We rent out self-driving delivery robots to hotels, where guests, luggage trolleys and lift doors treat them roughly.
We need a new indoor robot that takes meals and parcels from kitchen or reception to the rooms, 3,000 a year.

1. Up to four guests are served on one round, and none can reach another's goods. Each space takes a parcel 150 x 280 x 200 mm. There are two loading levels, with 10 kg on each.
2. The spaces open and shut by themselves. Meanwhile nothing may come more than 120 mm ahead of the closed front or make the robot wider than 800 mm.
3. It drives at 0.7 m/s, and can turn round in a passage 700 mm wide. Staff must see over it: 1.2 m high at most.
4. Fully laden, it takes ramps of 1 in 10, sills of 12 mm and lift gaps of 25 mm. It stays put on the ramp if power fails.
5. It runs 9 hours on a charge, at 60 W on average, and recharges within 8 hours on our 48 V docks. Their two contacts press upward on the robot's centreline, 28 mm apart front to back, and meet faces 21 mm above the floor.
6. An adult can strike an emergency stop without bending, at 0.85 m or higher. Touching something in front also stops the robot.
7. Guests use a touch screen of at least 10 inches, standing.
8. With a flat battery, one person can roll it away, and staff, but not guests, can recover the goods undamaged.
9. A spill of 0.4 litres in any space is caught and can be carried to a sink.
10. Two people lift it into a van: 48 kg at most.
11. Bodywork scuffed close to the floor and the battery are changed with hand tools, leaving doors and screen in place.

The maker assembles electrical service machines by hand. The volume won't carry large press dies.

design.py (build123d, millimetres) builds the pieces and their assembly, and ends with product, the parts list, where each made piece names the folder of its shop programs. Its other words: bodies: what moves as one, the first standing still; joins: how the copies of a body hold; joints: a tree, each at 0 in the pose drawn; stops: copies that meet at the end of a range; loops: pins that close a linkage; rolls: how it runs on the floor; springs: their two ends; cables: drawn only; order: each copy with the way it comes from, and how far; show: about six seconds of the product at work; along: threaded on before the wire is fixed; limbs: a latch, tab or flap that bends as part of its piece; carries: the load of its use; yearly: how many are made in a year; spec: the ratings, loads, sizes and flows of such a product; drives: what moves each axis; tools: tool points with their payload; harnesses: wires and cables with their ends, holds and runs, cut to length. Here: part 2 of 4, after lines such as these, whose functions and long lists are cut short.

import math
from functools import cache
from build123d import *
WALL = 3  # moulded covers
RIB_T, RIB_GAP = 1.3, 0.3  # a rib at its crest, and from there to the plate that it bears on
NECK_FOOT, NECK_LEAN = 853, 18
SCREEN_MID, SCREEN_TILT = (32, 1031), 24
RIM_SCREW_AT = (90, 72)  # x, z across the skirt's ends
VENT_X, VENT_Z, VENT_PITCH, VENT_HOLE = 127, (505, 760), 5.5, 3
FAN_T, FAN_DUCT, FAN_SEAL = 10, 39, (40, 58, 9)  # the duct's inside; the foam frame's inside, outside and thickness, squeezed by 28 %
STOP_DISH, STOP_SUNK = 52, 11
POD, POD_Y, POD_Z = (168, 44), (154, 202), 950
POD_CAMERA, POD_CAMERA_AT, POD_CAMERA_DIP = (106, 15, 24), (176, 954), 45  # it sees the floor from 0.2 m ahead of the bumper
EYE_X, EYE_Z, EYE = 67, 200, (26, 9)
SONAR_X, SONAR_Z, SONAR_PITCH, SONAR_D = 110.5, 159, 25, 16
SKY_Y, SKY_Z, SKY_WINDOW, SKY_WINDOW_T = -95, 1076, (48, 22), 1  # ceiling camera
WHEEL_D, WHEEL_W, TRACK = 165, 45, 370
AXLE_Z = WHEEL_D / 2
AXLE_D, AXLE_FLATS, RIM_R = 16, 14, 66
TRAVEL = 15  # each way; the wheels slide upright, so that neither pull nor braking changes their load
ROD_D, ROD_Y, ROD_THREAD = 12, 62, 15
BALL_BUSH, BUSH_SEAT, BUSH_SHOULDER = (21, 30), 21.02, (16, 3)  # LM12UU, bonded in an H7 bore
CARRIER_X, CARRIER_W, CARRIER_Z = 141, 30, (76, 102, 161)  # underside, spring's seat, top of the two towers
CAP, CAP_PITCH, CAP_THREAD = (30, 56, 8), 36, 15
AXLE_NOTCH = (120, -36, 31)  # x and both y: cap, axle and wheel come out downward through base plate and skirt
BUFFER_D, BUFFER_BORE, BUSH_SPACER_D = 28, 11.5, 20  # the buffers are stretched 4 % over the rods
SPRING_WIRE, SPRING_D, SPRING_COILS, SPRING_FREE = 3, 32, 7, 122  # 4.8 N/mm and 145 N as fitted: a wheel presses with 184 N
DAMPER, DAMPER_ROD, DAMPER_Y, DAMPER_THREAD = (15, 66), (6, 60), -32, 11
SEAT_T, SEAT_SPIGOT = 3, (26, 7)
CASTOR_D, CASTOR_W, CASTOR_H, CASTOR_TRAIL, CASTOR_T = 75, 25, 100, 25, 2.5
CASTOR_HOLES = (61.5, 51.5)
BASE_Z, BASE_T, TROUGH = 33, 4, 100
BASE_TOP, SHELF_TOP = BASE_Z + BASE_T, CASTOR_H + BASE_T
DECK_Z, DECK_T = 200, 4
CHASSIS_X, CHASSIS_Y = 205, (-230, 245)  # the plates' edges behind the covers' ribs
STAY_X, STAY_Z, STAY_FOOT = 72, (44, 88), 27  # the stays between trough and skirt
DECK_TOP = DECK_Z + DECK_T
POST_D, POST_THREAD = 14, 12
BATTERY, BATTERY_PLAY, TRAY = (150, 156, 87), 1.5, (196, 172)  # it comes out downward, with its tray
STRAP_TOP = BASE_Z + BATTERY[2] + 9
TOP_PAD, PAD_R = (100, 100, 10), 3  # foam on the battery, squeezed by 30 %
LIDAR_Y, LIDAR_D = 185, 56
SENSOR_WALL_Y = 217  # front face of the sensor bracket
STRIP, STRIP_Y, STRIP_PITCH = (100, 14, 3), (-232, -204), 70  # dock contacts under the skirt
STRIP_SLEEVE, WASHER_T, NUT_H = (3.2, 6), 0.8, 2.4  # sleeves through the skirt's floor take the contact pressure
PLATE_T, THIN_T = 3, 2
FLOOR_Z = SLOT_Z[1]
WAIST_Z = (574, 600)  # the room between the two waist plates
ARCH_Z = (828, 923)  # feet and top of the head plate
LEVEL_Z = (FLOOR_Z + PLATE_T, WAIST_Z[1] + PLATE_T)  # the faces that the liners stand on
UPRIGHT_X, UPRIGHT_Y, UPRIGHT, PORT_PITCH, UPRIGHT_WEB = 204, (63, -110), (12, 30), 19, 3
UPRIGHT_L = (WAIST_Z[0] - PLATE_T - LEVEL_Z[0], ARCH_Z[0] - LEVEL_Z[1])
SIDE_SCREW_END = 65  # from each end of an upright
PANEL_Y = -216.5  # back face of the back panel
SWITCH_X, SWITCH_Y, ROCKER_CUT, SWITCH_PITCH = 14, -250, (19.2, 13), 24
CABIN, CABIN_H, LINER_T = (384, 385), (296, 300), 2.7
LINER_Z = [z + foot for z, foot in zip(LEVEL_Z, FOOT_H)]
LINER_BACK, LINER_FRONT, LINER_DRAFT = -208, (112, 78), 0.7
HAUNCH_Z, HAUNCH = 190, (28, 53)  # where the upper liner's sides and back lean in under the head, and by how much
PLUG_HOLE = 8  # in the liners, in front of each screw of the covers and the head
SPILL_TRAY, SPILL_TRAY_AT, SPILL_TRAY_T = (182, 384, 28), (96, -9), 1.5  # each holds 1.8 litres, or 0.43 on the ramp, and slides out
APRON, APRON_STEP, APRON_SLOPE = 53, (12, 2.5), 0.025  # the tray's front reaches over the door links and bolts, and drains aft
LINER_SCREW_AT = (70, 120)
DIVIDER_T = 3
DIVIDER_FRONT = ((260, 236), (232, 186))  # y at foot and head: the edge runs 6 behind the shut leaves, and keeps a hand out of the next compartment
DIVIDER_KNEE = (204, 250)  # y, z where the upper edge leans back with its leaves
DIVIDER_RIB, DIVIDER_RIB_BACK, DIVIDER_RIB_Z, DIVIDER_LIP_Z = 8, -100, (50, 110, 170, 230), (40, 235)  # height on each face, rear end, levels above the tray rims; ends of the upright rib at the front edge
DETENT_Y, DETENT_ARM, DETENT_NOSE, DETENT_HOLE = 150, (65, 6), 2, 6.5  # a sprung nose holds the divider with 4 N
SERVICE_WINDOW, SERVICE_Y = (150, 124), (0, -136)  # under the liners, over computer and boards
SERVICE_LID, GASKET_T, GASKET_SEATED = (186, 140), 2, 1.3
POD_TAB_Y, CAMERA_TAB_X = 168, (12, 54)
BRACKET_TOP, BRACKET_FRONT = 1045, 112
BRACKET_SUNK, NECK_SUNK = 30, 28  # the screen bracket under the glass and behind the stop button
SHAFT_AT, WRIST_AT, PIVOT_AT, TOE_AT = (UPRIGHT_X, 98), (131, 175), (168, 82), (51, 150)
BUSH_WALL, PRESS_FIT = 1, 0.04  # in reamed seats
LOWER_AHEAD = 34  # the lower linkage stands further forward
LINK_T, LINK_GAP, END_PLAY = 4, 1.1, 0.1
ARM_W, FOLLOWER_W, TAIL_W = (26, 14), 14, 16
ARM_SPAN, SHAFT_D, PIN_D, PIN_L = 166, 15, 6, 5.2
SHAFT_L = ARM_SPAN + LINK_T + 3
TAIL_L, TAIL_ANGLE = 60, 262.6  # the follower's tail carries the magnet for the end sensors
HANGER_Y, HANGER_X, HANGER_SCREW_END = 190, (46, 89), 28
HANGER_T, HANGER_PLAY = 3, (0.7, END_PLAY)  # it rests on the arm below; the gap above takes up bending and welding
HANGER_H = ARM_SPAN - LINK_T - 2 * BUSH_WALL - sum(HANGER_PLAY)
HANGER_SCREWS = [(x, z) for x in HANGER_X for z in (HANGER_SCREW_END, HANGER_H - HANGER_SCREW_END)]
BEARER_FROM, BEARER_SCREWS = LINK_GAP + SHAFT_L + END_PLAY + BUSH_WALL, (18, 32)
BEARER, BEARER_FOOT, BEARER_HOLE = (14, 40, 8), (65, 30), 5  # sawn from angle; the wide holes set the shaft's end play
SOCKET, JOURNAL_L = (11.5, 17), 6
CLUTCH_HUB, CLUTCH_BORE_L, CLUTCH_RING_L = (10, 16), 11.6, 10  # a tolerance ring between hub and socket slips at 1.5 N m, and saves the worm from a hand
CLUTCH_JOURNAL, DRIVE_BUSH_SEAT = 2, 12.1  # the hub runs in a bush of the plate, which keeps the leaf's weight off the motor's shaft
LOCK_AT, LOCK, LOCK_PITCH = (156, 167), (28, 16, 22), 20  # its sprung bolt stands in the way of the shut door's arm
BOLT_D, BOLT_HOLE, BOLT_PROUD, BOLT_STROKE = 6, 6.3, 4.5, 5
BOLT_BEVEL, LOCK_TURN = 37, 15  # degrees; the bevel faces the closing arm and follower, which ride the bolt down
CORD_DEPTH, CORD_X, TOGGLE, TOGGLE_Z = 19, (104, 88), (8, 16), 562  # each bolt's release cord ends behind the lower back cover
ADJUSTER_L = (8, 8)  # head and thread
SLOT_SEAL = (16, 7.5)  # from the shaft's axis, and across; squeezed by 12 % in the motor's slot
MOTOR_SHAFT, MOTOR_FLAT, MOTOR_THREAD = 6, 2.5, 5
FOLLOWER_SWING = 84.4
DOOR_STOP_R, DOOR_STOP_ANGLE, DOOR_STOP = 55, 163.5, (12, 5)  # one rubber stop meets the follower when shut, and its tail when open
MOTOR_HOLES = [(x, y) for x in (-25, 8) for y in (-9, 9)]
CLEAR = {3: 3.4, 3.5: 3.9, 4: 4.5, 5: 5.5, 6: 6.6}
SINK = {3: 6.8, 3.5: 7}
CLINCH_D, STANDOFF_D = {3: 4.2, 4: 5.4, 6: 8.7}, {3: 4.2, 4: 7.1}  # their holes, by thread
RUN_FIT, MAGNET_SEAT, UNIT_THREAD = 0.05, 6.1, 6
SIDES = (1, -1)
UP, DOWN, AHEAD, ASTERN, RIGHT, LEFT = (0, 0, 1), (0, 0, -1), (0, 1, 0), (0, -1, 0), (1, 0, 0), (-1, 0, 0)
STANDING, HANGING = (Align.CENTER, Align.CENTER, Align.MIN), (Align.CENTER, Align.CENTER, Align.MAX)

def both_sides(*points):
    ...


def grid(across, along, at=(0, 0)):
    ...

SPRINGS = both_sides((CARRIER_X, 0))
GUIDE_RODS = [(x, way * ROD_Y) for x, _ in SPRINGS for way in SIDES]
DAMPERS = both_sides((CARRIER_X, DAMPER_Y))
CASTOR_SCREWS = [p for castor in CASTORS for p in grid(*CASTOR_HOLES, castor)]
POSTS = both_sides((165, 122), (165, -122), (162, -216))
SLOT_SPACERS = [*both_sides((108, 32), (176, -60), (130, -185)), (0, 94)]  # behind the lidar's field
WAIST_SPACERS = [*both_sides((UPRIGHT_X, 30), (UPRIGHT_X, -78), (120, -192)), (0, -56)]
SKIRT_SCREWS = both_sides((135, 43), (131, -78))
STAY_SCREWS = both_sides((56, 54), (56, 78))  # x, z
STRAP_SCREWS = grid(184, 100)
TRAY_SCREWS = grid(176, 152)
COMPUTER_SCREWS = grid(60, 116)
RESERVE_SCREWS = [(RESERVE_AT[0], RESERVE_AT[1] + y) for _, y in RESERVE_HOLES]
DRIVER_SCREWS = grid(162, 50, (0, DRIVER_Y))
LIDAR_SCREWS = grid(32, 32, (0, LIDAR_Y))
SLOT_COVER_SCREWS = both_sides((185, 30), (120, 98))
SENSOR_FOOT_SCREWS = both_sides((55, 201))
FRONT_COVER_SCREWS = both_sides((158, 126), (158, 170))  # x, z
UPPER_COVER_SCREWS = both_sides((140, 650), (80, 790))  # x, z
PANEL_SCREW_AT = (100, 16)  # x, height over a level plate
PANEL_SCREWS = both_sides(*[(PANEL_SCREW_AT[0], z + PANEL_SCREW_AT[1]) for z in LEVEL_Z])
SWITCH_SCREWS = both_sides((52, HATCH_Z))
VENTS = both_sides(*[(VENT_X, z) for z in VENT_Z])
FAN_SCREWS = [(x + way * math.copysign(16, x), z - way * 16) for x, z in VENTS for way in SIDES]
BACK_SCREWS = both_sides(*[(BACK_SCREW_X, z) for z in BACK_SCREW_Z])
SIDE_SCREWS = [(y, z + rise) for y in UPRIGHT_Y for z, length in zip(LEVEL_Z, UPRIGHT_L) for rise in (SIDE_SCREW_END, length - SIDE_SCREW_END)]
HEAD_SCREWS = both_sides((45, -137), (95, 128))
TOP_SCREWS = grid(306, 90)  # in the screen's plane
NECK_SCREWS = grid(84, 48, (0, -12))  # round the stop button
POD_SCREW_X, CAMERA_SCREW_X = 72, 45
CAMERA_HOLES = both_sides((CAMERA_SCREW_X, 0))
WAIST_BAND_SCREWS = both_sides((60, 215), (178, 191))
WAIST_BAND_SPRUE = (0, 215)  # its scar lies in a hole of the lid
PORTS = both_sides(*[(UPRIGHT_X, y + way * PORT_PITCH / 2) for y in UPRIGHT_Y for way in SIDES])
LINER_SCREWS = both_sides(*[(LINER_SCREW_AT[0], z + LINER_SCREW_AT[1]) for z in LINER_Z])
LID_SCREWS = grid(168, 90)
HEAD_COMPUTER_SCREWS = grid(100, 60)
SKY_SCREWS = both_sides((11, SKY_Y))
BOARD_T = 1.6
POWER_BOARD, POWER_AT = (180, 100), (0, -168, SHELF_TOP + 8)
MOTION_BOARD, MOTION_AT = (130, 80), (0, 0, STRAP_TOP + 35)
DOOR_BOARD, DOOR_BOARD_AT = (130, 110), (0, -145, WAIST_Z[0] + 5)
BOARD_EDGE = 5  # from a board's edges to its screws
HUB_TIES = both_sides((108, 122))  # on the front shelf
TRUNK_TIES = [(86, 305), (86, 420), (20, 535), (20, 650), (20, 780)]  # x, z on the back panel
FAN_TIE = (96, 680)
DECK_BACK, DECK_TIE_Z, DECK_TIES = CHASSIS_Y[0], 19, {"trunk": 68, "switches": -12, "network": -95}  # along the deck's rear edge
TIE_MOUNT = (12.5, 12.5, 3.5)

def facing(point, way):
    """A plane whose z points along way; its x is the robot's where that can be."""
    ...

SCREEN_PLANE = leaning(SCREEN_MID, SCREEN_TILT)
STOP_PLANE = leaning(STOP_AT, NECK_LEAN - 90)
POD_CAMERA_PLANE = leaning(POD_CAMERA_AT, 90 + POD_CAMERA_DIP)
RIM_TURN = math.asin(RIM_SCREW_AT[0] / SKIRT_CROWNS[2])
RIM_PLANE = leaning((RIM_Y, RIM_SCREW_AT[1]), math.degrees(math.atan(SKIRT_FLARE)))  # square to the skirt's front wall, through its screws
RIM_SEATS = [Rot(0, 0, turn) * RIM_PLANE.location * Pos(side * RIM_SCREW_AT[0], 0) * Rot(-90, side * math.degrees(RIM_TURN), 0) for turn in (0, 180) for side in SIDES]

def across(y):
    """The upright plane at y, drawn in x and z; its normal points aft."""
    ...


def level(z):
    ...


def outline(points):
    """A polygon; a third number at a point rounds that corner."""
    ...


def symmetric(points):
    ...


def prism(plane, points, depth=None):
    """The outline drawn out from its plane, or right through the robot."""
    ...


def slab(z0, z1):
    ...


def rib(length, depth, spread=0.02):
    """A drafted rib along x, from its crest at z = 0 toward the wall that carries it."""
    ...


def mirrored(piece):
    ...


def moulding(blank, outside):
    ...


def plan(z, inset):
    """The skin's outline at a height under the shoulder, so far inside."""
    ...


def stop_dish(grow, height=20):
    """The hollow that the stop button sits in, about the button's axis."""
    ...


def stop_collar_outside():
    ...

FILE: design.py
def stop_collar_blank():
    with BuildPart() as blank:
        Cylinder(STOP_DISH, 20, align=HANGING)
        add(stop_dish(-1.5), mode=Mode.SUBTRACT)
        Cylinder(8.1, 50, mode=Mode.SUBTRACT)
    return blank.part


def make_stop_collar():
    return moulding(stop_collar_blank(), stop_collar_outside())


LINER_H = [height + 2 * LINER_T for height in CABIN_H]
LINER_LIP = LINER_BACK + LINER_T + CABIN[1]
LINER_SPRUE = (0, PANEL_Y + THIN_T, LINER_SCREW_AT[1])  # the middle one of three pads that bear on the back panel
WALL_SLOPE, CEILING_SLOPE = (math.tan(math.radians(k * LINER_DRAFT)) for k in (1, 2))  # the floor is level, and the ceiling takes the draft of both


def liner_half(upper, inset, y):
    return CABIN[0] / 2 + LINER_T - inset - (LINER_FRONT[upper] - y) * WALL_SLOPE


def liner_ceiling(upper, inset, y):
    return LINER_H[upper] - inset - (LINER_FRONT[upper] - y) * CEILING_SLOPE


def liner_wedge(upper, inset, back=-260, front=240):
    """Seen from the side."""
    return [(back, inset), (front, inset), *[(y, liner_ceiling(upper, inset, y)) for y in (front, back)]]


def tub(upper, inset):
    top = LINER_H[upper] + 5 - inset / 5
    rows = [(HAUNCH_Z - inset / 5, 0, 0), (top, *HAUNCH)] if upper else [(top, 0, 0)]
    with BuildPart() as body:
        for z, side, back in ((-5, 0, 0), *rows):
            with BuildSketch(level(z)):
                y = LINER_BACK + inset + back
                add(outline(symmetric([(liner_half(upper, inset, y) - side, y, 45 - inset), (liner_half(upper, inset, 220) - side, 220)])))
        loft(ruled=True)
        add(prism(Plane.YZ, liner_wedge(upper, inset)), mode=Mode.INTERSECT)
        fillet(body.faces().filter_by(lambda f: abs(f.normal_at().Z) > 0.99).edges().filter_by(lambda e: e.center().Y < 219), 6 - inset)
    return body.part


@cache
def liner_outside(upper):
    with BuildPart() as outside:
        add(tub(upper, 0))
        with Locations(facing(LINER_SPRUE, AHEAD)), GridLocations(LINER_SCREW_AT[0], 0, 3, 1):
            Cone(7.5, 10, 8, align=STANDING)
    return outside.part


@cache
def liner_blank(upper):
    front = LINER_FRONT[upper]
    lip = [(145, 130, 15), (33, 136, 10), (22, LINER_LIP, 12)] if upper else [(176, LINER_LIP, 30)]  # the upper one is cut back for the hangers
    with BuildPart() as room:
        add(tub(upper, LINER_T))
        for side in SIDES:  # the divider's groove, in floor and ceiling
            rail = [(side * (DIVIDER_T / 2 + x), y) for x, y in ((0.2, LINER_BACK), (2.6, LINER_BACK), (2, front - 4), (0.8, front - 4))]
            add(prism(Plane.XY, rail) - prism(Plane.YZ, liner_wedge(upper, LINER_T + 3)), mode=Mode.SUBTRACT)
        with Locations(facing(LINER_SPRUE, AHEAD).offset(LINER_T)):
            with GridLocations(LINER_SCREW_AT[0], 0, 3, 1):
                Cone(5.7, 8.2, 8, align=STANDING)
            with GridLocations(2 * LINER_SCREW_AT[0], 0, 2, 1):
                Cone(CLEAR[4] / 2 - 0.1, CLEAR[4] / 2 + 0.3, 10)
        with BuildSketch(across(LINER_BACK - 5)), Locations(*both_sides((VENT_X, VENT_Z[upper] - LINER_Z[upper]))), GridLocations(0, 7, 1, 5):
            SlotOverall(32, 3)
        extrude(amount=-20)
    with BuildPart() as blank:
        add(prism(Plane.YZ.offset(-200), [(-260, -20), (front, -20), (front, 330), (-260, 330)], 400))
        add(prism(level(-20), symmetric([(200, 0), (200, front), (183, front, 10), *lip]), 30))
        add(room.part, mode=Mode.SUBTRACT)
    return blank.part


def plug_seats(upper):
    """On a liner's inside, facing into the cabin."""
    floor = LINER_Z[upper]
    seats = [Plane((side * liner_half(upper, LINER_T, y), y, z - floor), UP, (-side, WALL_SLOPE, 0)) for side in SIDES for y, z in SIDE_SCREWS if (z > WAIST_Z[1]) == upper]
    if upper:
        seats += [facing((x, LINER_BACK + LINER_T, z - floor), AHEAD) for x, z in UPPER_COVER_SCREWS]
        seats += [facing((x, y, liner_ceiling(upper, LINER_T, y)), (0, CEILING_SLOPE, -1)) for x, y in HEAD_SCREWS if y < LINER_FRONT[upper]]
    return seats


def liner(upper):
    with BuildPart() as piece:
        add(moulding(liner_blank(upper), liner_outside(upper)))
        with Locations((0, DETENT_Y)):
            Cylinder(DETENT_HOLE / 2, 4 * LINER_T, mode=Mode.SUBTRACT)
        with Locations(*plug_seats(upper)):
            Cylinder(PLUG_HOLE / 2, 4 * LINER_T, mode=Mode.SUBTRACT)
    return piece.part


def make_lower_liner():
    return liner(False)


def make_upper_liner():
    return liner(True)


def divider_blank(upper):
    foot, head = DIVIDER_FRONT[upper]
    low_back, _, high_front, high_back = liner_wedge(upper, LINER_T, LINER_BACK + LINER_T, head)
    knee = [(*DIVIDER_KNEE, 100)] if upper else []
    back = [(high_back[0] + HAUNCH[1] - 2, high_back[1]), (low_back[0], HAUNCH_Z - 2)] if upper else [(high_back[0], high_back[1] - 1, 6)]
    with BuildPart() as blank:
        with BuildSketch(Plane.YZ.offset(-DIVIDER_T / 2)):
            add(outline([(*low_back, 6), (foot, LINER_T, 6), *knee, (head, high_front[1] - 0.7, 6), *back]))
            with Locations((DETENT_Y, LINER_T)):  # the detent's nose, and the slot that frees its arm
                length, depth = DETENT_ARM
                add(outline(symmetric([(DETENT_NOSE + 0.5, 0), (0.5, -DETENT_NOSE)])))
                add(outline([(5, -1), (5, depth, 2), (-length, depth, 1.4), (-length, depth + 3, 1.4), (8, depth + 3, 4), (8, -1)]), mode=Mode.SUBTRACT)
        extrude(amount=2 * DIVIDER_T)
    return blank.part


def divider_outside():
    return prism(Plane.YZ.offset(DIVIDER_T / 2), symmetric([(280, -40), (280, 380)]), -40)


def ribbed_divider(upper):
    """The upright rib at its front edge catches behind a neighbour's shut leaf, and is the grip when both leaves are open."""
    foot, head = DIVIDER_FRONT[upper]
    top_y, top_z = DIVIDER_KNEE if upper else (head, LINER_H[upper])
    lean, (low, high), crest = (foot - top_y) / (top_z - LINER_T), DIVIDER_LIP_Z, DIVIDER_T / 2 + DIVIDER_RIB
    edge = lambda z: foot - 1.5 - (z - LINER_T) * lean
    with BuildPart() as piece:
        add(moulding(divider_blank(upper), divider_outside()))
        for side in SIDES:
            with Locations(Plane((side * crest, edge((low + high) / 2), (low + high) / 2), (0, -lean, 1), (-side, 0, 0))):
                add(rib((high - low) * math.hypot(1, lean), DIVIDER_RIB + 0.5))
            for z in DIVIDER_RIB_Z:
                with Locations(Plane((side * crest, (edge(z) + DIVIDER_RIB_BACK) / 2, z), AHEAD, (-side, 0, 0))):
                    add(rib(edge(z) - DIVIDER_RIB_BACK, DIVIDER_RIB + 0.5))
    return piece.part


def make_lower_divider():
    return ribbed_divider(False)


def make_upper_divider():
    return ribbed_divider(True)


def spill_tray_body(inset):
    width, length, height = SPILL_TRAY
    knee, step = length / 2 - APRON, inset + APRON_STEP[1]
    floor = [(-length, inset), (knee, inset, 20), (knee + APRON_STEP[0], step, 20), (knee + APRON_STEP[0] + APRON, step + APRON * APRON_SLOPE)]
    with BuildPart() as body:
        for z in (-1, 2 * height):
            grow = z / height - inset
            with BuildSketch(level(z)):
                add(outline(symmetric([(width / 2 + grow, way * (length / 2 + grow), r + grow) for way, r in ((-1, 40), (1, 12))])))
        loft(ruled=True)
        add(prism(Plane.YZ, [*floor, (length, 3 * height), (-length, 3 * height)]), mode=Mode.INTERSECT)
        walls = body.faces().filter_by(lambda f: abs(f.normal_at().Z) < 0.5).edges()
        fillet([e for e in body.faces().filter_by(lambda f: f.normal_at().Z < -0.9).edges() if e in walls], 3 - inset)
    return body.part


def spill_tray_blank():
    return slab(-5, SPILL_TRAY[2]) - spill_tray_body(SPILL_TRAY_T)


def make_spill_tray():
    return moulding(spill_tray_blank(), spill_tray_body(0))


def spring_seat_blank():
    spigot, height = SEAT_SPIGOT[0] / 2, SEAT_SPIGOT[1] + SEAT_T
    with BuildPart() as blank:
        with BuildSketch(Plane.XZ):
            add(outline([(CLEAR[4] / 2, -5), (SPRING_D / 2, -5), (SPRING_D / 2, SEAT_T), (spigot, SEAT_T), (spigot - 2, height), (spigot - 3.2, height), (spigot - 3.5, SEAT_T, 1), (CLEAR[4] / 2, SEAT_T)]))
        revolve()
    return blank.part


def spring_seat_outside():
    return slab(0, 60)


def make_spring_seat():
    return moulding(spring_seat_blank(), spring_seat_outside())


# ================================================================ sheet metal
BEND_R = {2: 2, 3: 4, 4: 5}  # inside radius by thickness


def folded(path, t):
    """The section of a bent sheet: path is one face, with the metal on its left."""
    points = [Vector(p) for p in path]
    ways = [(b - a).normalized() for a, b in zip(points, points[1:])]
    near, far = [], []
    for p, u, v in zip(points, [ways[0], *ways], [*ways, ways[-1]]):
        q = p + (u + v).rotate(Axis.Z, 90) * (t / (1 + u.dot(v)))
        turn = u.cross(v).Z
        radii = [(), ()] if abs(turn) < 1e-9 else [(BEND_R[t] + t,), (BEND_R[t],)][:: 1 if turn > 0 else -1]
        near.append((p.X, p.Y, *radii[0]))
        far.append((q.X, q.Y, *radii[1]))
    return outline(near + far[::-1])


def holes(*patterns):
    """Round holes, as (diameter, centres)."""
    with BuildSketch() as sketch:
        for d, centres in patterns:
            with Locations(*centres):
                Circle(d / 2)
    return sketch.sketch


def windows(*boxes):
    """Openings with round corners, as (width, height, centres)."""
    with BuildSketch() as sketch:
        for width, height, centres in boxes:
            with Locations(*centres):
                RectangleRounded(width, height, min(10, width / 3, height / 3))
    return sketch.sketch


def tie_slots(ties):
    """Two slots with a bridge between them for each cable tie."""
    with BuildSketch() as sketch:
        with Locations(*ties), GridLocations(9, 0, 2, 1):
            SlotOverall(8, 4, rotation=90)
    return sketch.sketch


def countersink(d):
    """For a countersunk head, down from z = 0."""
    with BuildPart() as cone:
        Cone(CLEAR[d] / 2, SINK[d] / 2, (SINK[d] - CLEAR[d]) / 2, align=HANGING)
    return cone.part


def board_screws(size, at=(0, 0)):
    """At the corners, and half way along a long board."""
    corners = grid(size[0] - 2 * BOARD_EDGE, size[1] - 2 * BOARD_EDGE, at)
    return corners + [(at[0], y) for _, y in corners[::2] if size[0] > 150]


def make_base_plate():
    """A trough for battery and wheels, between two shelves that the castors stand under; their ears back the covers."""
    back, front = CHASSIS_Y
    side = lambda way, notch: [(AXLE_NOTCH[0], notch, 5), (156, notch, 3), (156, way * 108), (CHASSIS_X, way * 108, 3), (CHASSIS_X, way * 124, 3), (184, way * 140, 3)]
    edge = [(160, back, 8), (184, -208, 8), *side(-1, AXLE_NOTCH[1])[::-1], *side(1, AXLE_NOTCH[2]), (184, 212, 12), (135, 212, 3), (120, front, 5), (90, front, 5), (75, 212, 3)]
    with BuildPart() as plate:
        with BuildSketch(Plane.YZ):
            add(folded([(back, CASTOR_H), (-TROUGH, CASTOR_H), (-TROUGH, BASE_Z), (TROUGH, BASE_Z), (TROUGH, CASTOR_H), (front, CASTOR_H)], BASE_T))
        extrude(amount=220, both=True)
        add(prism(Plane.XY, symmetric(edge)), mode=Mode.INTERSECT)
        with BuildSketch():
            add(holes((CLEAR[6], GUIDE_RODS), (CLEAR[5], POSTS), (CLEAR[4], SENSOR_FOOT_SCREWS), (STANDOFF_D[3], board_screws(POWER_BOARD, POWER_AT))))
            add(holes((CLINCH_D[6], CASTOR_SCREWS), (4, SKIRT_SCREWS + STRAP_SCREWS + TRAY_SCREWS + DRIVER_SCREWS + RESERVE_SCREWS)))
            RectangleRounded(*(size + 2 * BATTERY_PLAY for size in BATTERY[:2]), 6)
            add(tie_slots(HUB_TIES))
        extrude(amount=SHELF_TOP, mode=Mode.SUBTRACT)
        with BuildSketch(Plane.XZ):
            add(holes((4, STAY_SCREWS)))
        extrude(amount=TROUGH, both=True, mode=Mode.SUBTRACT)
    return plate.part


def make_right_skirt_stay():
    """A strut on edge: one foot on the trough's wall, the other behind the skirt's end and its safety edge."""
    height, top, root, tip = STAY_Z[1] - STAY_Z[0], 9, TROUGH + 12, -16
    foot = lambda x: (x, (RIM_SCREW_AT[0] - x) * math.tan(RIM_TURN) - WALL - THIN_T - RIB_GAP)
    with BuildPart() as stay:
        with BuildSketch(level(STAY_Z[1])):
            add(folded([(STAY_X - STAY_FOOT, TROUGH), (STAY_X, TROUGH), (STAY_X, root)], THIN_T))
        with BuildSketch(RIM_PLANE.offset(top)):
            add(folded([(STAY_X, tip), foot(STAY_X), foot(STAY_X + STAY_FOOT)], THIN_T))
        extrude(amount=-height)
        add(prism(Plane.YZ.offset(STAY_X), [*[(root, z) for z in STAY_Z], *[tuple(RIM_PLANE.from_local_coords((0, tip, h)))[1:] for h in (top, top - height)]], -THIN_T))
        with BuildSketch(across(TROUGH)):
            add(holes((CLEAR[4], STAY_SCREWS[::2])))
        extrude(amount=-THIN_T, mode=Mode.SUBTRACT)
        with Locations(RIM_SEATS[0]):
            Cylinder(CLINCH_D[3] / 2, 4 * WALL, mode=Mode.SUBTRACT)
    return stay.part


def make_left_skirt_stay():
    return mirrored(make_right_skirt_stay())


def make_deck():
    tongue = [(22, 212), (18, SENSOR_WALL_Y - THIN_T)]  # backs the top of the sensor bracket
    with BuildPart() as deck:
        with BuildSketch():
            add(outline(symmetric([(114, DECK_BACK + 11), (114, DECK_BACK), (170, DECK_BACK, 10), (CHASSIS_X, -170, 20), (CHASSIS_X, 150, 20), (140, 212, 20), *tongue])))
            add(holes((4, SPRINGS), (CLEAR[6], GUIDE_RODS), (CLEAR[5], POSTS + SLOT_SPACERS + DAMPERS)), mode=Mode.SUBTRACT)
            add(holes((CLEAR[3], LIDAR_SCREWS), (CLEAR[3.5], SLOT_COVER_SCREWS), (22, [(0, LIDAR_Y)])), mode=Mode.SUBTRACT)
            add(windows((*SERVICE_WINDOW, [(0, 0)]), (190, 110, [(0, -145)])), mode=Mode.SUBTRACT)
        extrude(amount=DECK_T)
        with BuildSketch(Plane.YZ):  # the flange that the harnesses are tied to
            add(folded([(DECK_BACK, DECK_TIE_Z + 9), (DECK_BACK, 0), (DECK_BACK + 20, 0)], DECK_T))
        extrude(amount=110, both=True)
        with BuildSketch(across(DECK_BACK)):
            add(tie_slots([(x, DECK_TIE_Z) for x in DECK_TIES.values()]))
        extrude(amount=-DECK_T, mode=Mode.SUBTRACT)
    return deck.part


def make_battery_tray():
    with BuildPart() as tray:
        with BuildSketch():
            RectangleRounded(*TRAY, 10)
            add(holes((CLEAR[4], TRAY_SCREWS), (CLEAR[5], STRAP_SCREWS)), mode=Mode.SUBTRACT)
        extrude(amount=THIN_T)
    return tray.part


def make_battery_strap():
    leg, top = BATTERY[0] / 2 + BATTERY_PLAY, STRAP_TOP - THIN_T
    with BuildPart() as strap:
        with BuildSketch(Plane.XZ):
            add(folded(symmetric([(-100, BASE_TOP), (-leg, BASE_TOP), (-leg, top)]), THIN_T))
        extrude(amount=68, both=True)
        with BuildSketch():
            add(holes((CLEAR[4], STRAP_SCREWS), (CLINCH_D[3], COMPUTER_SCREWS + board_screws(MOTION_BOARD))))
        extrude(amount=STRAP_TOP, mode=Mode.SUBTRACT)
    return strap.part


def make_sensor_bracket():
    with BuildPart() as bracket:
        with BuildSketch(Plane.YZ):
            add(folded([(192, SHELF_TOP), (SENSOR_WALL_Y, SHELF_TOP), (SENSOR_WALL_Y, 208)], THIN_T))
        extrude(amount=170, both=True)
        add(prism(Plane.XZ, symmetric([(70, 90), (70, 114), (166, 114, 4), (166, 180, 4), (84, 180, 4), (84, 208, 4)])), mode=Mode.INTERSECT)
        with BuildSketch(across(SENSOR_WALL_Y)):
            add(holes((CLEAR[3.5], FRONT_COVER_SCREWS), (CLEAR[3], both_sides((CAMERA_SCREW_X, EYE_Z), (SONAR_X, SONAR_Z)))))
            add(windows((150, 58, [(0, 153)])))
        extrude(amount=THIN_T, mode=Mode.SUBTRACT)
        extrude(holes((CLINCH_D[4], SENSOR_FOOT_SCREWS)), SHELF_TOP + THIN_T, mode=Mode.SUBTRACT)
    return bracket.part


def level_plate(z, flange):
    """A plate that fills the skin at z, with the uprights' holes, and a flange for the back panel if asked."""
    back = PANEL_Y + THIN_T
    with BuildPart() as plate:
        with BuildSketch():
            add(plan(z, WALL + 2.5))
            add(outline(symmetric([(300, back + 9), (300, 320)])), mode=Mode.INTERSECT)
            add(holes((CLEAR[4], PORTS)), mode=Mode.SUBTRACT)
        extrude(amount=PLATE_T)
        if flange:
            with BuildSketch(Plane.YZ):
                add(folded([(back, 28), (back, 0), (back + 20, 0)], PLATE_T))
            extrude(amount=125, both=True)
            with BuildSketch(across(back)):
                add(holes((CLEAR[4], both_sides((PANEL_SCREW_AT[0], PLATE_T + PANEL_SCREW_AT[1])))))
            extrude(amount=-PLATE_T, mode=Mode.SUBTRACT)
    return plate.part


def service_window(upper):
    with BuildSketch() as sketch, Locations((0, SERVICE_Y[upper])):
        add([windows((*SERVICE_WINDOW, [(0, 0)])), holes((3, LID_SCREWS))])
    return sketch.sketch


def make_floor_plate():
    with BuildPart() as plate:
        add(level_plate(FLOOR_Z, True))
        with BuildSketch():
            add([holes((CLEAR[5], SLOT_SPACERS)), service_window(False)])
        extrude(amount=PLATE_T, mode=Mode.SUBTRACT)
    return plate.part


def make_service_lid():
    with BuildPart() as lid:
        with BuildSketch():
            RectangleRounded(*SERVICE_LID, 12)
            add(holes((CLEAR[3], LID_SCREWS)), mode=Mode.SUBTRACT)
        extrude(amount=THIN_T)
        with Locations(level(THIN_T)), Locations(*LID_SCREWS):
            add(countersink(3), mode=Mode.SUBTRACT)
    return lid.part


def make_lid_gasket():
    with BuildPart() as gasket:
        with BuildSketch():
            RectangleRounded(*SERVICE_LID, 12)
            add([windows((*SERVICE_WINDOW, [(0, 0)])), holes((CLEAR[3], LID_SCREWS))], mode=Mode.SUBTRACT)
        extrude(amount=GASKET_T)
    return gasket.part


def about_pivot(radius, angle):
    return tuple(Vector(PIVOT_AT) + Vector(radius, 0).rotate(Axis.Z, angle))[:2]


TAIL_AT, DOOR_STOP_AT = about_pivot(TAIL_L, TAIL_ANGLE), about_pivot(DOOR_STOP_R, DOOR_STOP_ANGLE)
END_SENSORS = [tuple(round(v) for v in about_pivot(TAIL_L, TAIL_ANGLE - turn)) for turn in (0, FOLLOWER_SWING)]  # shut, open
END_SENSOR_SCREWS = [(x, y - 9) for x, y in END_SENSORS]
MOTOR_SCREWS = [(SHAFT_AT[0] + x, SHAFT_AT[1] + y) for x, y in MOTOR_HOLES]
LOCK_HOLES = both_sides((LOCK_PITCH / 2, 0))
LOCK_SCREWS = [tuple(Vector(LOCK_AT) + Vector(hole).rotate(Axis.Z, LOCK_TURN))[:2] for hole in LOCK_HOLES]
CORD_ENDS = both_sides((CORD_X[1], WAIST_Z[1] - CORD_DEPTH), (CORD_X[0], WAIST_Z[0] + CORD_DEPTH))  # x, z in the back panel


def drive_holes():
    """A slot to the edge lets each motor out sideways."""
    with BuildSketch() as sketch:
        add(holes((DRIVE_BUSH_SEAT, both_sides(SHAFT_AT)), (BOLT_HOLE, both_sides(LOCK_AT)), (CLEAR[3], both_sides(*MOTOR_SCREWS, *LOCK_SCREWS))))
        add(holes((STANDOFF_D[4], both_sides(PIVOT_AT, DOOR_STOP_AT)), (3, both_sides(*END_SENSOR_SCREWS))))
        with Locations(*both_sides((SHAFT_AT[0] + 15, SHAFT_AT[1]))):
            Rectangle(30, CLEAR[MOTOR_SHAFT])
    return sketch.sketch


def make_waist_plate():
    with BuildPart() as plate:
        add(level_plate(WAIST_Z[0], False))
        with BuildSketch():
            add(holes((CLEAR[5], WAIST_SPACERS), (CLEAR[3.5], WAIST_BAND_SCREWS), (STANDOFF_D[3], board_screws(DOOR_BOARD, DOOR_BOARD_AT))))
            with Locations((0, LOWER_AHEAD)):
                add(drive_holes())
        extrude(amount=PLATE_T, mode=Mode.SUBTRACT)
        with Locations(*[facing((x, y + LOWER_AHEAD, 0), DOWN) for x, y in both_sides(*MOTOR_SCREWS, *LOCK_SCREWS)]):
            add(countersink(3), mode=Mode.SUBTRACT)
        with Locations(*[facing((x, y, 0), DOWN) for x, y in WAIST_BAND_SCREWS]):
            add(countersink(3.5), mode=Mode.SUBTRACT)
    return plate.part


def make_waist_lid():
    with BuildPart() as plate:
        add(level_plate(LEVEL_Z[1], True))
        with BuildSketch():
            add([holes((CLEAR[5], WAIST_SPACERS), (7, [WAIST_BAND_SPRUE])), service_window(True), drive_holes()])
        extrude(amount=PLATE_T, mode=Mode.SUBTRACT)
        with Locations(level(PLATE_T)), Locations(*both_sides(*MOTOR_SCREWS, *LOCK_SCREWS)):
            add(countersink(3), mode=Mode.SUBTRACT)
    return plate.part


def make_head_plate():
    """An arch over the upper liner, with a flange for the pod; two tabs of that lean forward and carry the camera."""
    feet, under = ARCH_Z[0], ARCH_Z[1] - THIN_T
    knee = POD_CAMERA_AT[1] - (POD_CAMERA_AT[0] - POD_TAB_Y) / math.tan(math.radians(POD_CAMERA_DIP))
    front, back = UPRIGHT_Y[0] + UPRIGHT[1] / 2 + 2, UPRIGHT_Y[1] - UPRIGHT[1] / 2 - 2
    with BuildPart() as plate:
        with BuildSketch(Plane.XZ):
            add(folded(symmetric([(-212, feet), (-192, feet), (-172, under)]), THIN_T))
        extrude(amount=200, both=True)
        add(prism(Plane.XY, symmetric([(125, -157, 10), (165, back), (220, back), (220, front), (165, front), (115, 142, 10)])), mode=Mode.INTERSECT)
        with BuildSketch(Plane.YZ):
            add(folded([(130, under), (POD_TAB_Y, under), (POD_TAB_Y, POD_Z + 7)], THIN_T))
        extrude(amount=POD_SCREW_X + 6, both=True)
        with BuildSketch(level(feet)):
            add(holes((CLEAR[4], PORTS + HEAD_SCREWS)))
        extrude(amount=100, mode=Mode.SUBTRACT)
        with BuildSketch(across(POD_TAB_Y)):
            add(holes((CLEAR[3.5], both_sides((POD_SCREW_X, POD_Z)))))
            add(outline(symmetric([(POD_SCREW_X - 8, knee - 5, 2), (POD_SCREW_X - 8, POD_Z + 20)])))
        extrude(amount=THIN_T, mode=Mode.SUBTRACT)
        with BuildSketch(*[Plane.YZ.offset(x) for x in (CAMERA_TAB_X[0], -CAMERA_TAB_X[1])]):
            add(folded([(POD_TAB_Y, knee - 8), (POD_TAB_Y, knee), tuple(POD_CAMERA_PLANE.from_local_coords((0, -6)))[1:]], THIN_T))
        extrude(amount=CAMERA_TAB_X[1] - CAMERA_TAB_X[0])
        with BuildSketch(POD_CAMERA_PLANE):
            add(holes((CLEAR[3], CAMERA_HOLES)))
        extrude(amount=-THIN_T, mode=Mode.SUBTRACT)
    return plate.part


def make_back_panel():
    with BuildPart() as panel:
        with BuildSketch():
            add(outline(symmetric([(184, FLOOR_Z + 8, 6), (184, 562, 6), (156, 580, 6), (156, 792, 6), (95, 812, 10)])))
            add(holes((CLEAR[3.5], UPPER_COVER_SCREWS), (36, VENTS), (9, [(0, LINER_SCREWS[-1][1])])), mode=Mode.SUBTRACT)
            add(holes((CLINCH_D[4], PANEL_SCREWS + BACK_SCREWS + SWITCH_SCREWS + LINER_SCREWS + CORD_ENDS), (CLINCH_D[3], FAN_SCREWS)), mode=Mode.SUBTRACT)
            add(windows((60, 170, [(0, 380)]), (124, 24, [(0, 585)]), (44, 70, both_sides((57, 680))), (56, 100, both_sides((135, 400)))), mode=Mode.SUBTRACT)
            add(tie_slots(both_sides(*TRUNK_TIES, FAN_TIE)), mode=Mode.SUBTRACT)
        extrude(amount=THIN_T)
    return panel.part

def make_switch_bracket():
    with BuildPart() as bracket:
        with BuildSketch():
            add(folded(symmetric([(60, PANEL_Y), (34, PANEL_Y), (34, SWITCH_Y + THIN_T)]), THIN_T))
        extrude(amount=38, both=True)
        with BuildSketch(across(PANEL_Y)):
            add(holes((CLEAR[4], [(x, 0) for x, _ in SWITCH_SCREWS]), (16.2, [(-SWITCH_X, 0), (SWITCH_X, -SWITCH_PITCH / 2)])))
            with Locations((SWITCH_X, SWITCH_PITCH / 2)):
                Rectangle(*ROCKER_CUT)
        extrude(amount=40, mode=Mode.SUBTRACT)
    return bracket.part


def make_screen_bracket():
    top, rear = SCREEN_PLANE.offset(-BRACKET_SUNK), STOP_PLANE.offset(-NECK_SUNK)
    rear_y = lambda z: rear.origin.Y + (z - rear.origin.Z) * math.tan(math.radians(NECK_LEAN))
    fall, foot = math.tan(math.radians(SCREEN_TILT)), ARCH_Z[1]
    path = [(BRACKET_FRONT + 26, foot + THIN_T), (BRACKET_FRONT, foot + THIN_T), (BRACKET_FRONT, top.origin.Z - (BRACKET_FRONT - top.origin.Y) * fall)]
    path += [(top.origin.Y - (BRACKET_TOP - top.origin.Z) / fall, BRACKET_TOP), (rear_y(BRACKET_TOP), BRACKET_TOP), (rear_y(foot), foot), (rear_y(foot) + 26, foot)]
    with BuildPart() as bracket:
        with BuildSketch(Plane.YZ):
            add(folded(path, THIN_T))
        extrude(amount=170, both=True)
        add(prism(Plane.XY, symmetric([(60, -170), (60, 0), (106, 0), (106, 150)])), mode=Mode.INTERSECT)
        add(prism(top, symmetric([(60, -88), (162, -58, 6), (162, 58, 6), (106, 84)]), -THIN_T))  # wings
        with BuildSketch(level(foot)):
            add(holes((CLINCH_D[4], HEAD_SCREWS)))
        extrude(amount=THIN_T, mode=Mode.SUBTRACT)
        with BuildSketch(top):
            add([holes((CLEAR[3.5], TOP_SCREWS), (CLEAR[3], HEAD_COMPUTER_SCREWS)), windows((56, 70, both_sides((104, 0))))])
        with BuildSketch(rear):
            add([holes((CLEAR[3.5], NECK_SCREWS)), windows((56, 68, [(0, -14)]))])
        with BuildSketch(level(BRACKET_TOP)):
            add(holes((CLEAR[3], SKY_SCREWS), (13, [(0, SKY_Y)])))
        with BuildSketch(across(BRACKET_FRONT - THIN_T)):
            add(windows((60, 16, [(0, POD_Z - 7)])))
        extrude(amount=-THIN_T, mode=Mode.SUBTRACT)
    return bracket.part


def bar(pin, width):
    """A link's outline from the origin to a pin."""
    with BuildSketch() as link, Locations(Vector(pin) / 2):
        SlotCenterToCenter(math.hypot(*pin), width, rotation=math.degrees(math.atan2(pin[1], pin[0])))
    return link.sketch


def seen_from(origin, point):
    return (point[0] - origin[0], point[1] - origin[1])


def make_door_arm():
    """Its root is a saddle that is welded to the shaft, and leaves the liner's way free when the door is open."""
    wrist, (root, tip) = seen_from(SHAFT_AT, WRIST_AT), (width / 2 for width in ARM_W)
    end = math.hypot(*wrist) + tip
    with BuildPart() as arm:
        with BuildSketch():
            add(outline([(0, -root, 3.5), (end, -tip, 6), (end, tip, 6), (0, root, 3.5)]), rotation=math.degrees(math.atan2(wrist[1], wrist[0])))
            add(holes((SHAFT_D + 0.1, [(0, 0)]), (4, [wrist])), mode=Mode.SUBTRACT)
            fillet(vertices().sort_by_distance((0, 0, 0))[:2], 1.5)
        extrude(amount=LINK_T / 2, both=True)
    return arm.part


def make_follower_link():
    toe, tail = seen_from(PIVOT_AT, TOE_AT), seen_from(PIVOT_AT, TAIL_AT)
    with BuildPart() as link:
        with BuildSketch():
            add([bar(toe, FOLLOWER_W), bar(tail, TAIL_W)])
            fillet(vertices().sort_by_distance(Vector(toe) / 10)[:2], 4)
            add(holes((PIN_D + 2, [(0, 0)]), (4, [toe]), (MAGNET_SEAT, [tail])), mode=Mode.SUBTRACT)
        extrude(amount=LINK_T / 2, both=True)
    return link.part


def make_door_hanger():
    """A channel on the leaf's bosses; its flanges take the pins of the arms and of the follower."""
    left, right, half = HANGER_X[0] - 9, HANGER_X[1] + 17, HANGER_H / 2
    flange = [(left, HANGER_Y + 5), (left, HANGER_Y - 10), (TOE_AT[0] - 8, TOE_AT[1] - 12, 8), (WRIST_AT[0] + 9, WRIST_AT[1] - 7, 7), (WRIST_AT[0] + 9, HANGER_Y - 8, 6), (right, HANGER_Y - 8), (right, HANGER_Y + 5)]
    with BuildPart() as hanger:
        with BuildSketch(Plane.YZ):
            add(folded([(130, -half), (HANGER_Y, -half), (HANGER_Y, half), (130, half)], HANGER_T))
        extrude(amount=150)
        add(prism(Plane.XY, flange), mode=Mode.INTERSECT)
        extrude(holes((PIN_D + 2, [WRIST_AT, TOE_AT])), half, both=True, mode=Mode.SUBTRACT)
        with BuildSketch(across(HANGER_Y)):
            add(holes((CLEAR[4], [(x, z - half) for x, z in HANGER_SCREWS])))
        extrude(amount=HANGER_T, mode=Mode.SUBTRACT)
    return hanger.part


def make_charging_strip():
    with BuildPart() as strip:
        with BuildSketch():
            RectangleRounded(*STRIP[:2], 4)
            add(holes((CLEAR[3], both_sides((STRIP_PITCH / 2, 0)))), mode=Mode.SUBTRACT)
        extrude(amount=STRIP[2])
        with Locations(*both_sides((STRIP_PITCH / 2, 0, STRIP[2]))):
            add(countersink(3), mode=Mode.SUBTRACT)
    return strip.part


def make_sky_window():
    with BuildPart() as window:
        with BuildSketch():
            SlotOverall(SKY_WINDOW[0] - 0.5, SKY_WINDOW[1] - 0.5)
        extrude(amount=SKY_WINDOW_T)
    return window.part


def make_top_pad():
    with BuildPart() as foam:
        with BuildSketch():
            RectangleRounded(*TOP_PAD[:2], PAD_R)
        extrude(amount=TOP_PAD[2])
    return foam.part


def make_slot_seal():
    """Fills a motor's slot in the waist lid, from the drive bush to the edge."""
    with BuildPart() as seal:
        with BuildSketch():
            RectangleRounded(*SLOT_SEAL, 1, align=(Align.MIN, Align.CENTER))
            Circle(DRIVE_BUSH_SEAT / 2, mode=Mode.SUBTRACT)
        extrude(amount=PLATE_T)
    return seal.part


def make_fan_seal():
    inside, outside, thickness = FAN_SEAL
    with BuildPart() as foam:
        with BuildSketch():
            RectangleRounded(outside, outside, PAD_R + (outside - inside) / 2)
            RectangleRounded(inside, inside, PAD_R, mode=Mode.SUBTRACT)
        extrude(amount=thickness)
    return foam.part


# ================================================================ sawn, turned and milled pieces
def upright_section():
    """The extrusion: a web on the outer side, and a screw port at each end."""
    x, y, inner = UPRIGHT[0] / 2, UPRIGHT[1] / 2, UPRIGHT[0] / 2 - UPRIGHT_WEB
    half = [(x, y, 1), (-x, y, 1), (-x, 4.5, 1), (inner, 4.5, 0.5)]
    with BuildSketch() as section:
        add(outline([*half, *[(u, -v, r) for u, v, r in reversed(half)]]))
        add(holes((3.3, [(0, way * PORT_PITCH / 2) for way in SIDES])), mode=Mode.SUBTRACT)
    return section.sketch


def bearer_heights(upper):
    return [BEARER_FROM + z if upper else UPRIGHT_L[0] - BEARER_FROM - z for z in BEARER_SCREWS]


def upright(upper):
    length = UPRIGHT_L[upper]
    with BuildPart() as post:
        extrude(upright_section(), length)
        with Locations(*[(0, way * PORT_PITCH / 2, z) for way in SIDES for z in (0, length)]):
            Cylinder(2, 2 * POST_THREAD, mode=Mode.SUBTRACT)
        with BuildSketch(Plane.YZ):
            add(holes((CLEAR[3.5], [(0, SIDE_SCREW_END), (0, length - SIDE_SCREW_END)])))
        extrude(amount=UPRIGHT[0], mode=Mode.SUBTRACT)
        with BuildSketch(Plane.XZ):
            add(holes((4, [(0, z) for z in bearer_heights(upper)])))
        extrude(amount=UPRIGHT[1], both=True, mode=Mode.SUBTRACT)
    return post.part


def make_lower_upright():
    return upright(False)


def make_upper_upright():
    return upright(True)


def spacer(length):
    with BuildPart() as post:
        Cylinder(POST_D / 2, length, align=STANDING)
        chamfer(post.edges().filter_by(GeomType.CIRCLE), 0.5)
        with Locations((0, 0, 0), (0, 0, length)):
            Cylinder(2.5, 2 * POST_THREAD if length > 3 * POST_THREAD else length, mode=Mode.SUBTRACT)
    return post.part


def make_chassis_post():
    return spacer(DECK_Z - SHELF_TOP)


def make_slot_spacer():
    return spacer(FLOOR_Z - DECK_TOP)


def make_waist_spacer():
    return spacer(WAIST_Z[1] - WAIST_Z[0])


SPRING_Z = (CARRIER_Z[1] + SEAT_T, DECK_Z - SEAT_T)
SPRING_L = SPRING_Z[1] - SPRING_Z[0]
BUFFER_L = CARRIER_Z[0] - TRAVEL - BASE_TOP
BUSH_Z = (CARRIER_Z[0] + BUSH_SHOULDER[1], CARRIER_Z[2] - BALL_BUSH[1])
BUSH_SPACER_L = BUSH_Z[1] - BUSH_Z[0] - BALL_BUSH[1]


def make_guide_rod():
    """Hardened and ground h6 shafting, screwed between base plate and deck."""
    length = DECK_Z - BASE_TOP
    with BuildPart() as rod:
        Cylinder(ROD_D / 2, length, align=STANDING)
        chamfer(rod.edges().filter_by(GeomType.CIRCLE), 0.5)
        with Locations((0, 0, 0), (0, 0, length)):
            Cylinder(3, 2 * ROD_THREAD, mode=Mode.SUBTRACT)
    return rod.part


def make_rod_buffer():
    with BuildPart() as buffer:
        Cylinder(BUFFER_D / 2, BUFFER_L, align=STANDING)
        Hole(BUFFER_BORE / 2)
    return buffer.part


def make_bush_spacer():
    with BuildPart() as tube:
        Cylinder(BUSH_SPACER_D / 2, BUSH_SPACER_L, align=STANDING)
        Hole(BUSH_SHOULDER[0] / 2)
    return tube.part


def make_door_stop():
    with BuildPart() as stop:
        Cylinder(DOOR_STOP[0] / 2, DOOR_STOP[1], align=STANDING)
        Hole(PIN_D / 2)
    return stop.part


def make_suspension_spring():
    with BuildPart() as spring:
        Cylinder(SPRING_D / 2, SPRING_L, align=STANDING)
        Cylinder(SPRING_D / 2 - SPRING_WIRE, SPRING_L, align=STANDING, mode=Mode.SUBTRACT)
    return spring.part


AXLE_SLOT = (AXLE_D + 0.2, AXLE_Z + AXLE_FLATS / 2 - CARRIER_Z[0])  # shallower than the axle, so that the cap squeezes its flats


def carrier_outline():
    """A beam over the axle, with a square tower on each guide rod."""
    (under, seat, top), inner, outer = CARRIER_Z, ROD_Y - CARRIER_W / 2, ROD_Y + CARRIER_W / 2
    return outline(symmetric([(outer, under, 1), (outer, top, 1), (inner, top, 1), (inner, seat, 8)]))


def make_wheel_carrier():
    (under, seat, top), rods = CARRIER_Z, [(0, way * ROD_Y) for way in SIDES]
    with BuildPart() as carrier:
        with BuildSketch(Plane.YZ):
            add(carrier_outline())
        extrude(amount=CARRIER_W / 2, both=True)
        with Locations(level(BUSH_Z[0])), Locations(*rods):
            Cylinder(BUSH_SEAT / 2, top - BUSH_Z[0], align=STANDING, mode=Mode.SUBTRACT)
        chamfer(carrier.edges().filter_by(GeomType.CIRCLE).group_by(Axis.Z)[-1], 0.5)
        extrude(holes((BUSH_SHOULDER[0], rods), (4, [(0, 0)]), (5, [(0, DAMPER_Y)])), seat, mode=Mode.SUBTRACT)  # the threads are for spring seat and damper
        with Locations((0, 0, under)):
            Box(CARRIER_W, *AXLE_SLOT, align=STANDING, mode=Mode.SUBTRACT)
            with GridLocations(0, CAP_PITCH, 1, 2):
                Cylinder(3, CAP_THREAD, align=STANDING, mode=Mode.SUBTRACT)
    return carrier.part


def make_axle_cap():
    with BuildPart() as cap:
        with BuildSketch():
            Rectangle(*CAP[:2])
            add(holes((CLEAR[6], [(0, way * CAP_PITCH / 2) for way in SIDES])), mode=Mode.SUBTRACT)
        extrude(amount=CAP[2])
    return cap.part


def make_door_shaft():
    with BuildPart() as shaft:
        Cylinder(SHAFT_D / 2, SHAFT_L, align=STANDING)
        Cylinder((PIN_D - RUN_FIT) / 2, SHAFT_L + JOURNAL_L, align=STANDING)
        ends = shaft.edges().filter_by(GeomType.CIRCLE).sort_by(Axis.Z)
        chamfer([ends[0], ends[-1]], 0.5)
        Cylinder(SOCKET[0] / 2, SOCKET[1], align=STANDING, mode=Mode.SUBTRACT)
        with Locations((0, 0, SOCKET[1])):
            Cone(SOCKET[0] / 2, 0, 0.3 * SOCKET[0], align=STANDING, mode=Mode.SUBTRACT)
        chamfer(shaft.faces().sort_by(Axis.Z)[0].inner_wires()[0].edges(), 0.3)
    return shaft.part


def clutch_bore():
    """For the motor's 6 mm D shaft."""
    with BuildSketch() as bore:
        Circle((MOTOR_SHAFT + RUN_FIT) / 2)
        split(bisect_by=Plane.YZ.offset(MOTOR_FLAT + RUN_FIT / 2), keep=Keep.BOTTOM)
    return bore.sketch


def make_clutch_hub():
    with BuildPart() as hub:
        with Locations((0, 0, -CLUTCH_JOURNAL)):
            Cylinder((CLUTCH_HUB[0] - RUN_FIT) / 2, CLUTCH_HUB[1] + CLUTCH_JOURNAL, align=STANDING)
        Cylinder((MOTOR_SHAFT + RUN_FIT) / 2, CLUTCH_JOURNAL, align=HANGING, mode=Mode.SUBTRACT)
        extrude(clutch_bore(), CLUTCH_BORE_L, mode=Mode.SUBTRACT)
    return hub.part


BEARER_REACH = [SHAFT_AT[1] + ahead - UPRIGHT_Y[0] - UPRIGHT[1] / 2 for ahead in (LOWER_AHEAD, 0)]


def shaft_bearer(upper):
    """An angle on the front upright that carries the door shaft's far bush."""
    (width, height, wall), foot, heel = BEARER, BEARER_FOOT[upper], -BEARER_REACH[upper]
    with BuildPart() as bearer:
        with BuildSketch(Plane.YZ), Locations((heel, 0)):
            add(outline([(0, 0), (foot, 0), (foot, wall), (wall, wall), (wall, height), (0, height)]))
        extrude(amount=width / 2, both=True)
        extrude(holes((PIN_D + 2, [(0, 0)])), wall, mode=Mode.SUBTRACT)
        with BuildSketch(across(heel)):
            add(holes((BEARER_HOLE, [(0, z) for z in BEARER_SCREWS])))
        extrude(amount=-wall, mode=Mode.SUBTRACT)
    return bearer.part


def make_upper_shaft_bearer():
    return shaft_bearer(True)


def make_lower_shaft_bearer():
    return shaft_bearer(False)


# ================================================================ circuit boards
def bare_board(size):
    with BuildPart() as board:
        with BuildSketch():
            RectangleRounded(*size, 3)
            add(holes((3.2, board_screws(size))), mode=Mode.SUBTRACT)
        extrude(amount=BOARD_T)
    return board.part


def make_power_board():
    return bare_board(POWER_BOARD)


def make_motion_board():
    return bare_board(MOTION_BOARD)


def make_door_board():
    return bare_board(DOOR_BOARD)


# ================================================================ bought parts
SOCKET_KEY = {3: 2, 4: 2.5, 5: 3, 6: 4}


def shank(d, length, point=0):
    with BuildPart() as rod:
        Cylinder(d / 2, length, align=HANGING)
        chamfer(rod.edges().sort_by(Axis.Z)[0], point or 0.12 * d)
    return rod.part


def hex_socket(key, top, depth):
    with BuildPart() as recess:
        with BuildSketch(level(top)):
            RegularPolygon(key / 2, 6, major_radius=False)
        extrude(amount=-depth)
    return recess.part


def cross_recess(d, top):
    with BuildPart() as recess, Locations((0, 0, top)), PolarLocations(0, 2, angular_range=180):
        Box(d, 0.25 * d, 0.4 * d, align=HANGING)
    return recess.part


@cache
def button_screw(d, length):  # ISO 7380
    with BuildPart() as screw:
        with BuildSketch(Plane.XZ):
            with BuildLine():
                Polyline((0.39 * d, 0.55 * d), (0, 0.55 * d), (0, 0), (0.95 * d, 0), (0.95 * d, 0.08 * d))
                RadiusArc((0.39 * d, 0.55 * d), (0.95 * d, 0.08 * d), 1.1 * d)
            make_face()
        revolve()
        add(shank(d, length))
        add(hex_socket(SOCKET_KEY[d], 0.55 * d, 0.33 * d), mode=Mode.SUBTRACT)
    return screw.part


@cache
def sunk_screw(d, length):  # ISO 10642
    with BuildPart() as screw:
        Cone(d / 2, 1.12 * d, 0.62 * d, align=HANGING)
        add(shank(d, length))
        add(hex_socket(SOCKET_KEY[d], 0, 0.4 * d), mode=Mode.SUBTRACT)
    return screw.part


@cache
def tapping_screw(sunk=False):  # 3.5 x 13
    with BuildPart() as screw:
        if sunk:
            Cone(1.75, SINK[3.5] / 2, SINK[3.5] / 2 - 1.75, align=HANGING)
        else:
            Cylinder(3.3, 2.9, align=STANDING)
            fillet(screw.edges().sort_by(Axis.Z)[-1], 1.3)
        add(shank(3.5, 13, 1.4))
        add(cross_recess(3.5, 0 if sunk else 2.9), mode=Mode.SUBTRACT)
    return screw.part


@cache
def shoulder_screw():
    with BuildPart() as screw:
        add([sleeve(0, (PIN_D - RUN_FIT, 0, PIN_L), (10, PIN_L, PIN_L + 2)), shank(4, LINK_T)])
        add(hex_socket(3, PIN_L + 2, 2.5), mode=Mode.SUBTRACT)
    return screw.part


def make_strip_nut():  # ISO 4032 M3
    with BuildPart() as nut:
        add(hex_socket(5.5, NUT_H, NUT_H))
        Hole(1.5)
    return nut.part


@cache
def sleeve(bore, *steps):
    """A round part of several diameters, each as (diameter, from, to)."""
    with BuildPart() as part:
        for d, z0, z1 in steps:
            with Locations((0, 0, z0)):
                Cylinder(d / 2, z1 - z0, align=STANDING)
        if bore:
            Hole(bore / 2)
    return part.part


def flanged_bush(bore, length, flange):
    return sleeve(bore, (flange, 0, BUSH_WALL), (bore + 2 * BUSH_WALL + PRESS_FIT, BUSH_WALL - length, 0))


def clinch_nut(d):
    body, height = {3: (6.3, 1.5), 4: (7.9, 2), 6: (11, 4)}[d]
    return sleeve(d, (body, 0, height), (CLINCH_D[d], -0.9, 0))


def make_clutch_ring():
    return sleeve(CLUTCH_HUB[0] - RUN_FIT - PRESS_FIT, (SOCKET[0] + PRESS_FIT, CLUTCH_HUB[1] - CLUTCH_RING_L, CLUTCH_HUB[1]))


def make_ball_bush():
    with BuildPart() as bush:
        Cylinder(BALL_BUSH[0] / 2, BALL_BUSH[1], align=STANDING)
        chamfer(bush.edges().filter_by(GeomType.CIRCLE), 0.4)
        Hole(ROD_D / 2 + 0.02)
    return bush.part


def make_damper_body():
    """Its tapped end lies on z = 0."""
    with BuildPart() as body:
        Cylinder(DAMPER[0] / 2, DAMPER[1], align=STANDING)
        fillet(body.edges().sort_by(Axis.Z)[-1], 1.5)
        add(sleeve(0, (5, 0, DAMPER_THREAD), (DAMPER_ROD[0] + RUN_FIT, DAMPER_THREAD + 4, DAMPER[1])), mode=Mode.SUBTRACT)
    return body.part


def make_damper_rod():
    with BuildPart() as rod:
        add([sleeve(0, (DAMPER_ROD[0], 0, DAMPER_ROD[1])), hex_socket(8, 4, 4), shank(5, DAMPER_THREAD)])
    return rod.part


def make_cord_adjuster():
    with BuildPart() as adjuster:
        add([hex_socket(7, ADJUSTER_L[0], ADJUSTER_L[0]), shank(4, ADJUSTER_L[1])])
        Hole(0.9)
    return adjuster.part


def make_cord_toggle():
    with BuildPart() as toggle:
        Cone(TOGGLE[0] / 2, TOGGLE[0] / 4, TOGGLE[1], align=HANGING)
        Hole(0.75)
    return toggle.part


def make_hole_plug():
    """The head seats on z = 0; four fingers catch behind the wall."""
    r = (PLUG_HOLE - 0.1) / 2
    with BuildPart() as plug:
        with BuildSketch(Plane.XZ):
            add(outline([(0, 0), (0, 1.2), (5.5, 1.2, 0.8), (5.5, 0), (r, 0), (r, -LINER_T), (r + 0.35, -LINER_T - 0.4), (r - 0.3, -5.5), (r - 0.9, -5.5), (r - 0.9, 0)]))
        revolve()
        with PolarLocations(0, 2, angular_range=180):
            Box(2 * PLUG_HOLE, 1.2, 6, align=HANGING, mode=Mode.SUBTRACT)
    return plug.part


def make_tie_mount():
    with BuildPart() as mount:
        add([case((*TIE_MOUNT[:2], 1), radius=1), case((4, 8, TIE_MOUNT[2]), radius=0.5)])
        with Locations((0, 0, 1)):
            Box(4, 4, 1.5, align=STANDING, mode=Mode.SUBTRACT)
    return mount.part


def make_board_pillar():
    height = MOTION_AT[2] - STRAP_TOP
    with BuildPart() as pillar:
        add([hex_socket(5.5, height, height), shank(3, 6)])
        with Locations((0, 0, height)):
            Cylinder(1.5, 8, align=HANGING, mode=Mode.SUBTRACT)
    return pillar.part


AXLE_END, AXLE_SHOULDER = CARRIER_X - CARRIER_W / 2 - 2 - TRACK / 2, CARRIER_X + CARRIER_W / 2 - TRACK / 2


def make_hub_stator():
    """Axle, wound stator and the brake's magnet; z runs outward from the wheel's middle."""
    with BuildPart() as stator:
        add(sleeve(0, (AXLE_D, AXLE_END, AXLE_SHOULDER), (20, AXLE_SHOULDER, 18), (112, -11, 11)))
        add(sleeve(44, (112, -14.5, 14.5)))
        with Locations(*[(0, way * (AXLE_FLATS / 2 + 2), AXLE_END) for way in SIDES]):
            Box(AXLE_D, 4, AXLE_SHOULDER - AXLE_END, align=STANDING, mode=Mode.SUBTRACT)
    return stator.part


def make_hub_rotor():
    with BuildPart() as rotor:
        with BuildSketch(Plane.XZ):
            add(outline([(10.05, -22), (24, -22), (28, -19), (RIM_R, -19), (RIM_R, 19), (28, 19), (24, 22), (0, 22), (0, 19), (10.05, 19), (10.05, 11.1), (21, 11.1), (21, 15), (57, 15), (57, -15), (21, -15), (21, -11.1), (10.05, -11.1)]))
        revolve()
    return rotor.part


def make_hub_tyre():
    with BuildPart() as tyre:
        with BuildSketch(Plane.XZ):
            add(outline([(RIM_R, -WHEEL_W / 2), (WHEEL_D / 2, -WHEEL_W / 2, 10), (WHEEL_D / 2, WHEEL_W / 2, 10), (RIM_R, WHEEL_W / 2)]))
        revolve()
    return tyre.part


CASTOR_AXLE = facing((0, -CASTOR_TRAIL, CASTOR_D / 2 - CASTOR_H), (1, 0, 0))
FORK_TOP, FORK_W = -11.5, 32


def make_castor_plate():
    with BuildPart() as plate:
        with BuildSketch():
            RectangleRounded(77, 67, 6)
            add(holes((CLEAR[6], grid(*CASTOR_HOLES))), mode=Mode.SUBTRACT)
        extrude(amount=-CASTOR_T)
        add(sleeve(0, (44, -6.9, -CASTOR_T), (10, -14.2, -6.9), (15, -16.5, -14.1)))  # ball race and king pin
    return plate.part
